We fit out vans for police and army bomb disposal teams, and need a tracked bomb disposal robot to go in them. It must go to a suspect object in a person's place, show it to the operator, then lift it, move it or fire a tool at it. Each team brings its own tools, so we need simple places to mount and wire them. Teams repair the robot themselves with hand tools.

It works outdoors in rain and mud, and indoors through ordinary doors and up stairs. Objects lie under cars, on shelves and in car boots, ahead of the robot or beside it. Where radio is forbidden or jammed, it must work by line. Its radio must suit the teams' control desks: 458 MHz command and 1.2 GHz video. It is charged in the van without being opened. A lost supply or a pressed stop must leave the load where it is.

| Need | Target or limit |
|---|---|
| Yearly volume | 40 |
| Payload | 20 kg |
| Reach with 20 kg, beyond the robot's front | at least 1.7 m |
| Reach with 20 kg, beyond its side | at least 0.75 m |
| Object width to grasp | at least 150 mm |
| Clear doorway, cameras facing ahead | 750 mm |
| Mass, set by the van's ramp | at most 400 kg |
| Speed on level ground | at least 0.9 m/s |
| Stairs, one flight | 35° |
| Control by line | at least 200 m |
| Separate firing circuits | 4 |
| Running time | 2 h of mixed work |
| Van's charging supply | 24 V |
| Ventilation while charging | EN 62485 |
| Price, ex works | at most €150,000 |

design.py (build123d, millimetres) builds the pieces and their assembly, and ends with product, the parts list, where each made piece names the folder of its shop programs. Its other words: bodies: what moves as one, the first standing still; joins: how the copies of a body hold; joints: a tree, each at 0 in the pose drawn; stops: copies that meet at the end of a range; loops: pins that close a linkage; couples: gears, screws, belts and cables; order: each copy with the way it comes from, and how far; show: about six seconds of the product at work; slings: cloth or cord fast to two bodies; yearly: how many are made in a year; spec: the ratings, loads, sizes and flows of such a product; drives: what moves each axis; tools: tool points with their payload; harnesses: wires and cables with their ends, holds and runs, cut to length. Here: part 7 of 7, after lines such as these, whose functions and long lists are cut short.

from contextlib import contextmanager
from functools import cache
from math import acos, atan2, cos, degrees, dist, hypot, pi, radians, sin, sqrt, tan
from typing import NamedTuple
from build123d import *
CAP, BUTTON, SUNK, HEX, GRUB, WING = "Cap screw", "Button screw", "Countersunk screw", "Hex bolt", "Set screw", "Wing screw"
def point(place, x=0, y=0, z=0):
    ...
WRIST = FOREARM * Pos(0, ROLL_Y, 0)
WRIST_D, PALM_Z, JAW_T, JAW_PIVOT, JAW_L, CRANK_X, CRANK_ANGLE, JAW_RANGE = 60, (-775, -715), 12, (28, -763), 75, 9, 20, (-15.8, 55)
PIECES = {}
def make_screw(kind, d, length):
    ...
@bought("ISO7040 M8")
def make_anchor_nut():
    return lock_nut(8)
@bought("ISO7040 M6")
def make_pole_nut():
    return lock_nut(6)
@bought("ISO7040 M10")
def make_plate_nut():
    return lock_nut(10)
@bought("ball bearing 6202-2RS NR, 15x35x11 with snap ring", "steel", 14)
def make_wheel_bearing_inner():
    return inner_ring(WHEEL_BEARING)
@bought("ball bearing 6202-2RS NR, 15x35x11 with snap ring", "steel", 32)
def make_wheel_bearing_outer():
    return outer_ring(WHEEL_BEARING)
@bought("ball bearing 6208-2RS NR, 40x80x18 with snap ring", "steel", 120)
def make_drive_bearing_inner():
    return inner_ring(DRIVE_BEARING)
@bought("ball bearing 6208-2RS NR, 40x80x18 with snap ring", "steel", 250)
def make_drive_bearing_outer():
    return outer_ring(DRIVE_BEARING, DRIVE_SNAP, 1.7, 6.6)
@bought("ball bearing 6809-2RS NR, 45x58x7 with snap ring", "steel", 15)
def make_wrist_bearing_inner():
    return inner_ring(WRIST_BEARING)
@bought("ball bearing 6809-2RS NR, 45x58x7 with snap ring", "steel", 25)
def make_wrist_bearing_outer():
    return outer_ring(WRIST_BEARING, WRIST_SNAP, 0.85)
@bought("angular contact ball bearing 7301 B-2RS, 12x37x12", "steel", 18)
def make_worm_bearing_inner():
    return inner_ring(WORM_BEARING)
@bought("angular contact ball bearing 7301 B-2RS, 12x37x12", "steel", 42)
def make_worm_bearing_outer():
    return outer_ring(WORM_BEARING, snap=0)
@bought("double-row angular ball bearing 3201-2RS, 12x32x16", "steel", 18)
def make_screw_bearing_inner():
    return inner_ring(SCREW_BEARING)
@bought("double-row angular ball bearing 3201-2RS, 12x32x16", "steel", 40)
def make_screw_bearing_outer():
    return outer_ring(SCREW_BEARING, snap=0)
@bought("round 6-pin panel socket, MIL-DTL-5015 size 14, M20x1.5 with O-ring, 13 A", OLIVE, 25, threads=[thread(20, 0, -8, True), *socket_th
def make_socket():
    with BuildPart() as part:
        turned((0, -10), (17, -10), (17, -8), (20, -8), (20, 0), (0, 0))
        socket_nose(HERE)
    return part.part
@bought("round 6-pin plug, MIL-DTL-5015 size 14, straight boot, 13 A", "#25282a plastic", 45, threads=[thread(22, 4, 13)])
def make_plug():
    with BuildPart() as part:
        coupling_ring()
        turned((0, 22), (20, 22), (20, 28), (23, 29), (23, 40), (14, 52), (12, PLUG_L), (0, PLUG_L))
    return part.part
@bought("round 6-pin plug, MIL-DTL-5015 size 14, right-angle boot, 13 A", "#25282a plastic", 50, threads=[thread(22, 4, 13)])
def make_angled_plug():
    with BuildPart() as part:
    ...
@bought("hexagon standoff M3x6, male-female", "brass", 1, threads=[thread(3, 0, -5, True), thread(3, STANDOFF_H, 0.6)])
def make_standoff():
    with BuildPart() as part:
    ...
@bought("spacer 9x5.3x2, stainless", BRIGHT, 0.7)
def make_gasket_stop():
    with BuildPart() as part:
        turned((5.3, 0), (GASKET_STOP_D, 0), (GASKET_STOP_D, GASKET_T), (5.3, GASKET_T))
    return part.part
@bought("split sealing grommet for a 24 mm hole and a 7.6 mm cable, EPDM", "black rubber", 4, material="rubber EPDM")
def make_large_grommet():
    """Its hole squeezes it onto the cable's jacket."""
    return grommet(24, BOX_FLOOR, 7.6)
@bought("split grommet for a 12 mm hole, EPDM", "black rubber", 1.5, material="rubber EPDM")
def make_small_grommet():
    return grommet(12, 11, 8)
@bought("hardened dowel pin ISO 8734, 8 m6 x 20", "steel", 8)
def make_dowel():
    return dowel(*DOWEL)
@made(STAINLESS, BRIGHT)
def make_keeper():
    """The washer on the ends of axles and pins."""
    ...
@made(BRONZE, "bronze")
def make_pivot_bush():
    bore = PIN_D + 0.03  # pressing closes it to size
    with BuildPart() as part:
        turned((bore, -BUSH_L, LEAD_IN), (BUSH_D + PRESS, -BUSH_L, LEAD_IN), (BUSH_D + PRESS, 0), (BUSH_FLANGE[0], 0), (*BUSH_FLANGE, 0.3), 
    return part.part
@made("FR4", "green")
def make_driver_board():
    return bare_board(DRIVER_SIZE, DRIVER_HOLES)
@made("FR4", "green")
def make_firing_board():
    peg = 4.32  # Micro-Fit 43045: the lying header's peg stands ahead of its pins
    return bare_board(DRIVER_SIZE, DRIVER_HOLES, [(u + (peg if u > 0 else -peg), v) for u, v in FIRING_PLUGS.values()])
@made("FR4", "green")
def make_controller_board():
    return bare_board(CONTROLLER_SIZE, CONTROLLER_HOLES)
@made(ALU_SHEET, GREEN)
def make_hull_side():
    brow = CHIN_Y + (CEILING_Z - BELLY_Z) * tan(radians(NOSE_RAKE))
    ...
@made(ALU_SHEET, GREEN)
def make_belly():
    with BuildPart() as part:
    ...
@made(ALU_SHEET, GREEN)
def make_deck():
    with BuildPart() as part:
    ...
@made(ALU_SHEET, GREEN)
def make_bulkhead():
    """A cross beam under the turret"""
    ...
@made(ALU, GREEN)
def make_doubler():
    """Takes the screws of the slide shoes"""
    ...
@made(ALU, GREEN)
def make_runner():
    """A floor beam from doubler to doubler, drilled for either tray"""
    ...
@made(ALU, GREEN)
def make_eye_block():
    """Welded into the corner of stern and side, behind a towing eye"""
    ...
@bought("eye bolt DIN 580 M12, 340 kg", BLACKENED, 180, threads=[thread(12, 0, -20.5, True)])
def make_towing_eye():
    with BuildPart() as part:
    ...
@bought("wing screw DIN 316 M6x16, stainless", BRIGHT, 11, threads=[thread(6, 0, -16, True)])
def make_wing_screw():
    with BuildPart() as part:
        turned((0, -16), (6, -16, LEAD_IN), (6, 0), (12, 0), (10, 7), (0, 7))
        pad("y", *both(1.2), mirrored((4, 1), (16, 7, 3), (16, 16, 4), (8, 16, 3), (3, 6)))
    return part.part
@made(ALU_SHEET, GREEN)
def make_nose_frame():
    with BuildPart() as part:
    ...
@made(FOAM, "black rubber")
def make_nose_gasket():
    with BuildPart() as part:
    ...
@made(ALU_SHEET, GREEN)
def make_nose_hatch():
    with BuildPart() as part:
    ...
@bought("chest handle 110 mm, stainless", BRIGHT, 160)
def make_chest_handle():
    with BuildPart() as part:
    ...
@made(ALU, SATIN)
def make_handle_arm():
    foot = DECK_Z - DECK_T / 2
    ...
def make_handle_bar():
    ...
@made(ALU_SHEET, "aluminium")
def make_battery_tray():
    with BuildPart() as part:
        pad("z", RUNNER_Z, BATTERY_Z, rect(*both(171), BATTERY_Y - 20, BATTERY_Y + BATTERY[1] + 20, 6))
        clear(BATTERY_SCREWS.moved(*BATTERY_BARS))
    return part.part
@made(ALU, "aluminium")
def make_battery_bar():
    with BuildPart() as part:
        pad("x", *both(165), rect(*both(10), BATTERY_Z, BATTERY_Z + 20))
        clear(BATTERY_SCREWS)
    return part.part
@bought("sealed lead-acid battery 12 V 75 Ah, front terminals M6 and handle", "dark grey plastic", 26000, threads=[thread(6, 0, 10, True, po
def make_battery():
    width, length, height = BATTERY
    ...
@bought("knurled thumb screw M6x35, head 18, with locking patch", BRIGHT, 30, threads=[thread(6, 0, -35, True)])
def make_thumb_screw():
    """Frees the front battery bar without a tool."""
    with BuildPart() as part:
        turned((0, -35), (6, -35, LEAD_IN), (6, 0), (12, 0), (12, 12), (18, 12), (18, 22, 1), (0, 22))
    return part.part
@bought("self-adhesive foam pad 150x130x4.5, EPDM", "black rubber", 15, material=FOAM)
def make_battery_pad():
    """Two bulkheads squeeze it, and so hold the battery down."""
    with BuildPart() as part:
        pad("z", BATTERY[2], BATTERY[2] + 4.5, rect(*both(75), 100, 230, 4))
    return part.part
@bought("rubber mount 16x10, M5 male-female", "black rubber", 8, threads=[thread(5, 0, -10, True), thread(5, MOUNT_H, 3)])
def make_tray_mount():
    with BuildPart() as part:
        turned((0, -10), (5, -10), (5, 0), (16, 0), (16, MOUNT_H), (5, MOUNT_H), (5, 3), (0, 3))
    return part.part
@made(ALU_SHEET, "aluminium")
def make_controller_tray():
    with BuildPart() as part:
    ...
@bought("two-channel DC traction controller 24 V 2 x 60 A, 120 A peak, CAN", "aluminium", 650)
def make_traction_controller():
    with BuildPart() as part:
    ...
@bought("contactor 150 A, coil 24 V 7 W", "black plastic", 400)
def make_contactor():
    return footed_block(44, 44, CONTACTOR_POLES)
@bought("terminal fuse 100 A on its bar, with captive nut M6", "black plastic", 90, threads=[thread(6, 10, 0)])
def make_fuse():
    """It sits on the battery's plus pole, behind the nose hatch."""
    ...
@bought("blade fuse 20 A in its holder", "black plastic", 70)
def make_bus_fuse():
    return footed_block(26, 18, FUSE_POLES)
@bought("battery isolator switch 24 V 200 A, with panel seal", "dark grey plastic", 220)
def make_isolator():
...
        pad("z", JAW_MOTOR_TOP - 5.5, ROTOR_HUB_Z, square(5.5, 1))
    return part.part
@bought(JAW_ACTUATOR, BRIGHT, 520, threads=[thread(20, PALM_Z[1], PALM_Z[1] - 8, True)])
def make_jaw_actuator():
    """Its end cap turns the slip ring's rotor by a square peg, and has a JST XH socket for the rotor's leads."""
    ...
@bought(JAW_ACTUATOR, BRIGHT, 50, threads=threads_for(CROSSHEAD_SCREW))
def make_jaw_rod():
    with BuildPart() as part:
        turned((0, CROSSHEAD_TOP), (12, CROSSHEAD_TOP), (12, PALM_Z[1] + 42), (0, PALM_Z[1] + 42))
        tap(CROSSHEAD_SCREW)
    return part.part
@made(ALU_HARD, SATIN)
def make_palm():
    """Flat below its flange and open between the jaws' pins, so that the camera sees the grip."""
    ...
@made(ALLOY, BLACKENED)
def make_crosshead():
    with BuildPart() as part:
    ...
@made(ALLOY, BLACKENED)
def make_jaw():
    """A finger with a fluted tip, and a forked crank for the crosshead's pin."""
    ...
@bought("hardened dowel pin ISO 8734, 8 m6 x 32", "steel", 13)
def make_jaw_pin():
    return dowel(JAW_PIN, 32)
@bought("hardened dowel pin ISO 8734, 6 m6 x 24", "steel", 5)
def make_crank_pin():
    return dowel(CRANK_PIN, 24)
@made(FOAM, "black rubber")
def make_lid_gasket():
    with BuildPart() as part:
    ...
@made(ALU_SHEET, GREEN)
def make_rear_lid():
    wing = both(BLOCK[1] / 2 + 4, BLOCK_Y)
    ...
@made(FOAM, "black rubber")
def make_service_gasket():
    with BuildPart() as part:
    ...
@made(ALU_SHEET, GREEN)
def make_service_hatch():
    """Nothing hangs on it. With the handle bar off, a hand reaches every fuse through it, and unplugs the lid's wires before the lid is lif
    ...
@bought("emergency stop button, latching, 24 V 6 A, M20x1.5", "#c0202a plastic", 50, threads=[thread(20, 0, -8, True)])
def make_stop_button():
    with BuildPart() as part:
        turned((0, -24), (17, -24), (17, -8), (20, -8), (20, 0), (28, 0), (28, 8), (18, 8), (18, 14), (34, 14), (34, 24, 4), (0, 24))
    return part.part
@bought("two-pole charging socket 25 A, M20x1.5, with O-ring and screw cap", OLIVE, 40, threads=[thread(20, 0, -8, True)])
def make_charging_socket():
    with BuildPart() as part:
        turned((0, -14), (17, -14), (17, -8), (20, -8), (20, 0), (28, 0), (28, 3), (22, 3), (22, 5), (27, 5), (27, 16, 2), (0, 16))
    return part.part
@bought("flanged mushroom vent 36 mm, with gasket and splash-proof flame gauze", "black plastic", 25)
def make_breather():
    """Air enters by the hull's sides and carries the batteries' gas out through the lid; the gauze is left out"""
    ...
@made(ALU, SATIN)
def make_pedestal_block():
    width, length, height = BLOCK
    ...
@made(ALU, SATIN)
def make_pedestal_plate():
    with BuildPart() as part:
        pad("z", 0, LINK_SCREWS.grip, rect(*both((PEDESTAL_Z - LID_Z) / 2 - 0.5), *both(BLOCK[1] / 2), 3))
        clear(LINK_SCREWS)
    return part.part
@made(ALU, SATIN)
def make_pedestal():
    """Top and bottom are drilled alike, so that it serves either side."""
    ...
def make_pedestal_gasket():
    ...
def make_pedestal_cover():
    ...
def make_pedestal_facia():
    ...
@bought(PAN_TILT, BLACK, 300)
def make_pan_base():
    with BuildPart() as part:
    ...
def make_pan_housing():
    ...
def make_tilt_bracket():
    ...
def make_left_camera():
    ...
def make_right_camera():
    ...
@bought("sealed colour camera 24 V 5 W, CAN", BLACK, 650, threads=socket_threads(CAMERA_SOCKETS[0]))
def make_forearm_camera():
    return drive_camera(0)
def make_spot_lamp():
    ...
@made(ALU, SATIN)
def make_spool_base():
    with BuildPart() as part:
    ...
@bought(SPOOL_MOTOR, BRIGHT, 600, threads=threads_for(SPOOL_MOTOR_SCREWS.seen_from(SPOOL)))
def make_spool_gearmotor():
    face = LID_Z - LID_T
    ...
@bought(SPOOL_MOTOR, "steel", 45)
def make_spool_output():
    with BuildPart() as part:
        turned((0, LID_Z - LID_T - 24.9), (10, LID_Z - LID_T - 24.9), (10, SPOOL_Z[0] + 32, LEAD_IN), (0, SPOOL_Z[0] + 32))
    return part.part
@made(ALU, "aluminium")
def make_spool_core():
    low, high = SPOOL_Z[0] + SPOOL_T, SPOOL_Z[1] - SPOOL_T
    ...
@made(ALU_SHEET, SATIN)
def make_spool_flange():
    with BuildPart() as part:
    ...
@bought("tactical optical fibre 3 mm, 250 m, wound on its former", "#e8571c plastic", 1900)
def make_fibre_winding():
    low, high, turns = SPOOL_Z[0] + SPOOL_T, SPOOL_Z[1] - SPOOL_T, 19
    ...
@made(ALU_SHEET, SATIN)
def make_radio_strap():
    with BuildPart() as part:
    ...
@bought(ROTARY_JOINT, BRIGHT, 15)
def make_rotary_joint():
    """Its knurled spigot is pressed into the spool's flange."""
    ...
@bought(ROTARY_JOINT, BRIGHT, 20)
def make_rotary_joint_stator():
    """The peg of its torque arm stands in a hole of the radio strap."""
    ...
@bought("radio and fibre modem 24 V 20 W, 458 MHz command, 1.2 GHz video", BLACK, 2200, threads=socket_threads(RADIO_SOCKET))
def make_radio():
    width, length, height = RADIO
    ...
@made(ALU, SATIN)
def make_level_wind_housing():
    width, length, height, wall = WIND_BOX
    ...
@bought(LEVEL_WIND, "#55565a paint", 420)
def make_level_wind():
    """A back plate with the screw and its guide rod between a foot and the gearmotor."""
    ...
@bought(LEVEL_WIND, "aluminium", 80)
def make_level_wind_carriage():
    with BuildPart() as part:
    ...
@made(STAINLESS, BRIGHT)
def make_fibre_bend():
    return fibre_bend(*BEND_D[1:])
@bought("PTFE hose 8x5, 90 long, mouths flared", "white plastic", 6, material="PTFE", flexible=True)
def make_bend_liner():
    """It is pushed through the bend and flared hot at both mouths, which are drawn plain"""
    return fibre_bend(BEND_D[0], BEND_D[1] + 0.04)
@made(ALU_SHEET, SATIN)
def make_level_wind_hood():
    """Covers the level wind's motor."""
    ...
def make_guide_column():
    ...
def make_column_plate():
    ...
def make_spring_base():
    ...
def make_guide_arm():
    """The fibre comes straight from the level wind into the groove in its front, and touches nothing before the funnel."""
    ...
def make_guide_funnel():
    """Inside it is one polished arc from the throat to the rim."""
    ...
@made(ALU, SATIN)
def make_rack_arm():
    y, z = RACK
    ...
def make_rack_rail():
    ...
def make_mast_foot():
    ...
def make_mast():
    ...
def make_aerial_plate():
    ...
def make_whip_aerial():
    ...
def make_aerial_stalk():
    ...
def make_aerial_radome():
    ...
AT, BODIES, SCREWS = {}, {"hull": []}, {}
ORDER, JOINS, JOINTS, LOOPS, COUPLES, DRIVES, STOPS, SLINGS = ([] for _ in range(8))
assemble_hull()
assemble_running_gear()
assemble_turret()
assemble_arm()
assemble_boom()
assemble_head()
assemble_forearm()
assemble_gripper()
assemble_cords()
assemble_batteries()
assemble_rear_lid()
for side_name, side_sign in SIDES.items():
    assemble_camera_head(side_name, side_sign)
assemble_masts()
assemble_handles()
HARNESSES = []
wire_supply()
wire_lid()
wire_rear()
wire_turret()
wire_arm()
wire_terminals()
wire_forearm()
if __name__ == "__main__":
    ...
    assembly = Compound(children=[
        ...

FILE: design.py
        *[place * make_pan_housing() for place in AT["Pan housing"]],  # Pan housing
        *[place * make_tilt_bracket() for place in AT["Tilt bracket"]],  # Tilt bracket
        *[place * make_pedestal_gasket() for place in AT["Pedestal gasket"]],  # Pedestal gasket
        *[place * make_pedestal_cover() for place in AT["Pedestal cover"]],  # Pedestal cover
        *[place * make_pedestal_facia() for place in AT["Pedestal facia"]],  # Pedestal facia
        AT["Left camera"][0] * make_left_camera(),  # Left camera-1
        *[place * make_spot_lamp() for place in AT["Spot lamp"]],  # Spot lamp
        AT["Right camera"][0] * make_right_camera(),  # Right camera-1
        *[place * make_column_plate() for place in AT["Column plate"]],  # Column plate
        AT["Guide column"][0] * make_guide_column(),  # Guide column-1
        AT["Spring base"][0] * make_spring_base(),  # Spring base-1
        AT["Guide arm"][0] * make_guide_arm(),  # Guide arm-1
        AT["Guide funnel"][0] * make_guide_funnel(),  # Guide funnel-1
        AT["Rack rail"][0] * make_rack_rail(),  # Rack rail-1
        *[place * make_mast_foot() for place in AT["Mast foot"]],  # Mast foot
        *[place * make_mast() for place in AT["Mast"]],  # Mast
        *[place * make_aerial_plate() for place in AT["Aerial plate"]],  # Aerial plate
        AT["Whip aerial"][0] * make_whip_aerial(),  # Whip aerial-1
        AT["Aerial stalk"][0] * make_aerial_stalk(),  # Aerial stalk-1
        AT["Aerial radome"][0] * make_aerial_radome(),  # Aerial radome-1
        *[place * make_handle_bar() for place in AT["Handle bar"]],  # Handle bar
        *[place * make_screw(BUTTON, 4, 8) for place in AT["Button screw M4x8 with thread lock"]],  # Button screw M4x8 with thread lock
        *[place * make_screw(CAP, 3, 6) for place in AT["Cap screw M3x6 with thread lock"]],  # Cap screw M3x6 with thread lock
        *[place * make_screw(BUTTON, 5, 10) for place in AT["Button screw M5x10 with thread lock"]],  # Button screw M5x10 with thread lock
        *[place * make_screw(CAP, 8, 20) for place in AT["Cap screw M8x20 with thread lock"]],  # Cap screw M8x20 with thread lock
        *[place * make_screw(CAP, 5, 25) for place in AT["Cap screw M5x25 with thread lock"]],  # Cap screw M5x25 with thread lock
        *[place * make_screw(CAP, 10, 35) for place in AT["Cap screw M10x35 with thread lock"]],  # Cap screw M10x35 with thread lock
        *[place * make_screw(BUTTON, 5, 12) for place in AT["Button screw M5x12 with thread lock"]],  # Button screw M5x12 with thread lock
        *[place * make_screw(BUTTON, 8, 16) for place in AT["Keeper screw with thread lock"]],  # Keeper screw with thread lock
        *[place * make_screw(SUNK, 10, 70) for place in AT["Countersunk screw M10x70 with thread lock"]],  # Countersunk screw M10x70 with thread lock
        *[place * make_screw(CAP, 8, 100) for place in AT["Cap screw M8x100 with thread lock"]],  # Cap screw M8x100 with thread lock
        *[place * make_screw(HEX, 10, 35) for place in AT["Hex bolt M10x35 with thread lock"]],  # Hex bolt M10x35 with thread lock
        *[place * make_screw(CAP, 8, 30) for place in AT["Cap screw M8x30 with thread lock"]],  # Cap screw M8x30 with thread lock
        *[place * make_screw(BUTTON, 6, 16) for place in AT["Button screw M6x16 with thread lock"]],  # Button screw M6x16 with thread lock
        *[place * make_screw(BUTTON, 8, 16) for place in AT["Button screw M8x16 with thread lock"]],  # Button screw M8x16 with thread lock
        *[place * make_screw(CAP, 4, 35) for place in AT["Cap screw M4x35 with thread lock"]],  # Cap screw M4x35 with thread lock
        *[place * make_screw(SUNK, 4, 10) for place in AT["Countersunk screw M4x10 with thread lock"]],  # Countersunk screw M4x10 with thread lock
        *[place * make_screw(CAP, 8, 60) for place in AT["Cap screw M8x60 with thread lock"]],  # Cap screw M8x60 with thread lock
        *[place * make_screw(SUNK, 10, 25) for place in AT["Countersunk screw M10x25 with thread lock"]],  # Countersunk screw M10x25 with thread lock
        *[place * make_screw(BUTTON, 6, 12) for place in AT["Button screw M6x12 with thread lock"]],  # Button screw M6x12 with thread lock
        *[place * make_screw(GRUB, 6, 20) for place in AT["Set screw M6x20 with thread lock"]],  # Set screw M6x20 with thread lock
        *[place * make_screw(BUTTON, 4, 12) for place in AT["Button screw M4x12 with thread lock"]],  # Button screw M4x12 with thread lock
        *[place * make_screw(CAP, 10, 60) for place in AT["Cap screw M10x60 with thread lock"]],  # Cap screw M10x60 with thread lock
        *[place * make_screw(CAP, 10, 45) for place in AT["Cap screw M10x45 with thread lock"]],  # Cap screw M10x45 with thread lock
        *[place * make_screw(SUNK, 10, 35) for place in AT["Countersunk screw M10x35 with thread lock"]],  # Countersunk screw M10x35 with thread lock
        *[place * make_screw(SUNK, 8, 35) for place in AT["Countersunk screw M8x35 with thread lock"]],  # Countersunk screw M8x35 with thread lock
        *[place * make_screw(CAP, 8, 25) for place in AT["Cap screw M8x25 with thread lock"]],  # Cap screw M8x25 with thread lock
        *[place * make_screw(CAP, 6, 16) for place in AT["Cap screw M6x16 with thread lock"]],  # Cap screw M6x16 with thread lock
        *[place * make_screw(GRUB, 8, 10) for place in AT["Set screw M8x10 with thread lock"]],  # Set screw M8x10 with thread lock
        *[place * make_screw(CAP, 12, 20) for place in AT["Cap screw M12x20 with thread lock"]],  # Cap screw M12x20 with thread lock
        *[place * make_screw(SUNK, 5, 25) for place in AT["Countersunk screw M5x25 with thread lock"]],  # Countersunk screw M5x25 with thread lock
        *[place * make_screw(SUNK, 3, 12) for place in AT["Countersunk screw M3x12 with thread lock"]],  # Countersunk screw M3x12 with thread lock
        *[place * make_screw(SUNK, 4, 8) for place in AT["Countersunk screw M4x8 with thread lock"]],  # Countersunk screw M4x8 with thread lock
        *[place * make_screw(CAP, 6, 20) for place in AT["Cap screw M6x20 with thread lock"]],  # Cap screw M6x20 with thread lock
        *[place * make_screw(CAP, 5, 30) for place in AT["Cap screw M5x30 with thread lock"]],  # Cap screw M5x30 with thread lock
        *[place * make_screw(GRUB, 4, 6) for place in AT["Set screw M4x6 with thread lock"]],  # Set screw M4x6 with thread lock
        *[place * make_screw(CAP, 5, 12) for place in AT["Cap screw M5x12 with thread lock"]],  # Cap screw M5x12 with thread lock
        *[place * make_screw(CAP, 4, 70) for place in AT["Cap screw M4x70 with thread lock"]],  # Cap screw M4x70 with thread lock
        *[place * make_screw(CAP, 8, 50) for place in AT["Cap screw M8x50 with thread lock"]],  # Cap screw M8x50 with thread lock

        *[place * make_screw(CAP, 6, 50) for place in AT["Cap screw M6x50 with thread lock"]],  # Cap screw M6x50 with thread lock
        *[place * make_screw(BUTTON, 6, 20) for place in AT["Button screw M6x20 with thread lock"]],  # Button screw M6x20 with thread lock
        *[place * make_screw(SUNK, 6, 20) for place in AT["Countersunk screw M6x20 with thread lock"]],  # Countersunk screw M6x20 with thread lock
        *[place * make_screw(BUTTON, 8, 25) for place in AT["Button screw M8x25 with thread lock"]],  # Button screw M8x25 with thread lock
        *[place * make_screw(CAP, 6, 30) for place in AT["Cap screw M6x30 with thread lock"]],  # Cap screw M6x30 with thread lock
        *[place * make_screw(SUNK, 6, 30) for place in AT["Countersunk screw M6x30 with thread lock"]],  # Countersunk screw M6x30 with thread lock
        *[place * make_screw(BUTTON, 5, 20) for place in AT["Button screw M5x20 with thread lock"]],  # Button screw M5x20 with thread lock
        *[place * make_screw(SUNK, 4, 12) for place in AT["Countersunk screw M4x12 with thread lock"]],  # Countersunk screw M4x12 with thread lock
        *[place * make_screw(CAP, 8, 110) for place in AT["Cap screw M8x110 with thread lock"]],  # Cap screw M8x110 with thread lock
        *[place * make_screw(SUNK, 4, 16) for place in AT["Countersunk screw M4x16 with thread lock"]],  # Countersunk screw M4x16 with thread lock
        *[place * make_screw(BUTTON, 5, 8) for place in AT["Button screw M5x8 with thread lock"]],  # Button screw M5x8 with thread lock
        *[place * make_screw(CAP, 6, 35) for place in AT["Cap screw M6x35 with thread lock"]],  # Cap screw M6x35 with thread lock
        *[place * make_screw(BUTTON, 5, 14) for place in AT["Button screw M5x14 with thread lock"]],  # Button screw M5x14 with thread lock
        *[place * make_screw(SUNK, 8, 20) for place in AT["Countersunk screw M8x20 with thread lock"]],  # Countersunk screw M8x20 with thread lock
        *[place * make_screw(BUTTON, 5, 16) for place in AT["Button screw M5x16 with thread lock"]],  # Button screw M5x16 with thread lock
        *[place * make_screw(SUNK, 6, 14) for place in AT["Countersunk screw M6x14 with thread lock"]],  # Countersunk screw M6x14 with thread lock
        *[place * make_screw(SUNK, 3, 10) for place in AT["Countersunk screw M3x10 with thread lock"]],  # Countersunk screw M3x10 with thread lock
        AT["Set screw M8x30 with thread lock"][0] * make_screw(GRUB, 8, 30),  # Set screw M8x30 with thread lock-1
        *[place * make_screw(CAP, 4, 65) for place in AT["Cap screw M4x65 with thread lock"]],  # Cap screw M4x65 with thread lock
        *[place * make_screw(CAP, 4, 60) for place in AT["Cap screw M4x60 with thread lock"]],  # Cap screw M4x60 with thread lock
        *[place * make_screw(CAP, 8, 45) for place in AT["Cap screw M8x45 with thread lock"]],  # Cap screw M8x45 with thread lock
    ])

# Tipping guard. The load pin weighs what the jaws hold; with the absolute places of slew, arm, telescope and hull shift that gives the centre of mass
# in all three directions, and the tilt sensor gives the plumb line. The controller stops every move of arm or shift that brings this line within
# 10 degrees of a track's middle or of the first or last road wheels, and stops the tracks when a slope does so. On level ground, at any height, that allows:
#   ahead with the hull shifted back, astern with it shifted forward: 20 kg to the full 2.55 m
#   ahead with the hull forward: 20 kg to 2.0 m; astern with the hull back: 20 kg to 1.2 m
#   abeam: 20 kg to 1.2 m, 10 kg to 1.7 m, 5 kg to the full 2.55 m
PAYLOAD = 20

product = {
    "name": "Tracked bomb disposal robot",
    "yearly": 40,
    "pieces": PIECES,
    "bodies": BODIES,
    "joins": JOINS,
    "joints": JOINTS,
    "stops": STOPS,
    "loops": LOOPS,
    "couples": COUPLES,
    "slings": SLINGS,
    "drives": DRIVES,
    "tools": [{"on": "Palm-1", "at": point(WRIST, z=JAW_PIVOT[1] - JAW_L + 15), "payload_kg": PAYLOAD}],
    "harnesses": HARNESSES,
    "order": ORDER,
    "spec": {"grams": 315000, "volts": 24, "run_hours": 2, "use": "vehicle, outdoor"},
    "show": [
        {"move": {"left shift": 6, "right shift": 6, "shoulder": -25, "elbow": 20, "head tilt": 30, "left track": 360, "right track": 360, "spool": 360, "level wind": 30, "jaws": 18}, "seconds": 1.5},
        {"move": {"shoulder": -38, "elbow": 30, "telescope": 350, "head tilt": 15, "wrist roll": 90, "boom camera tilt": -90, "left pan": -25, "right pan": 25}, "seconds": 1.5},
        {"move": {"jaws": 0}, "seconds": 0.6},
        {"move": {"shoulder": 0, "elbow": 25, "telescope": 0, "wrist roll": 0, "left shift": 0, "right shift": 0}, "seconds": 1.5},
        {"move": {"slew": -70, "head tilt": 20, "left pan": -70, "right pan": -70, "left tilt": 30, "right tilt": 30}, "seconds": 1.5},
    ],
}
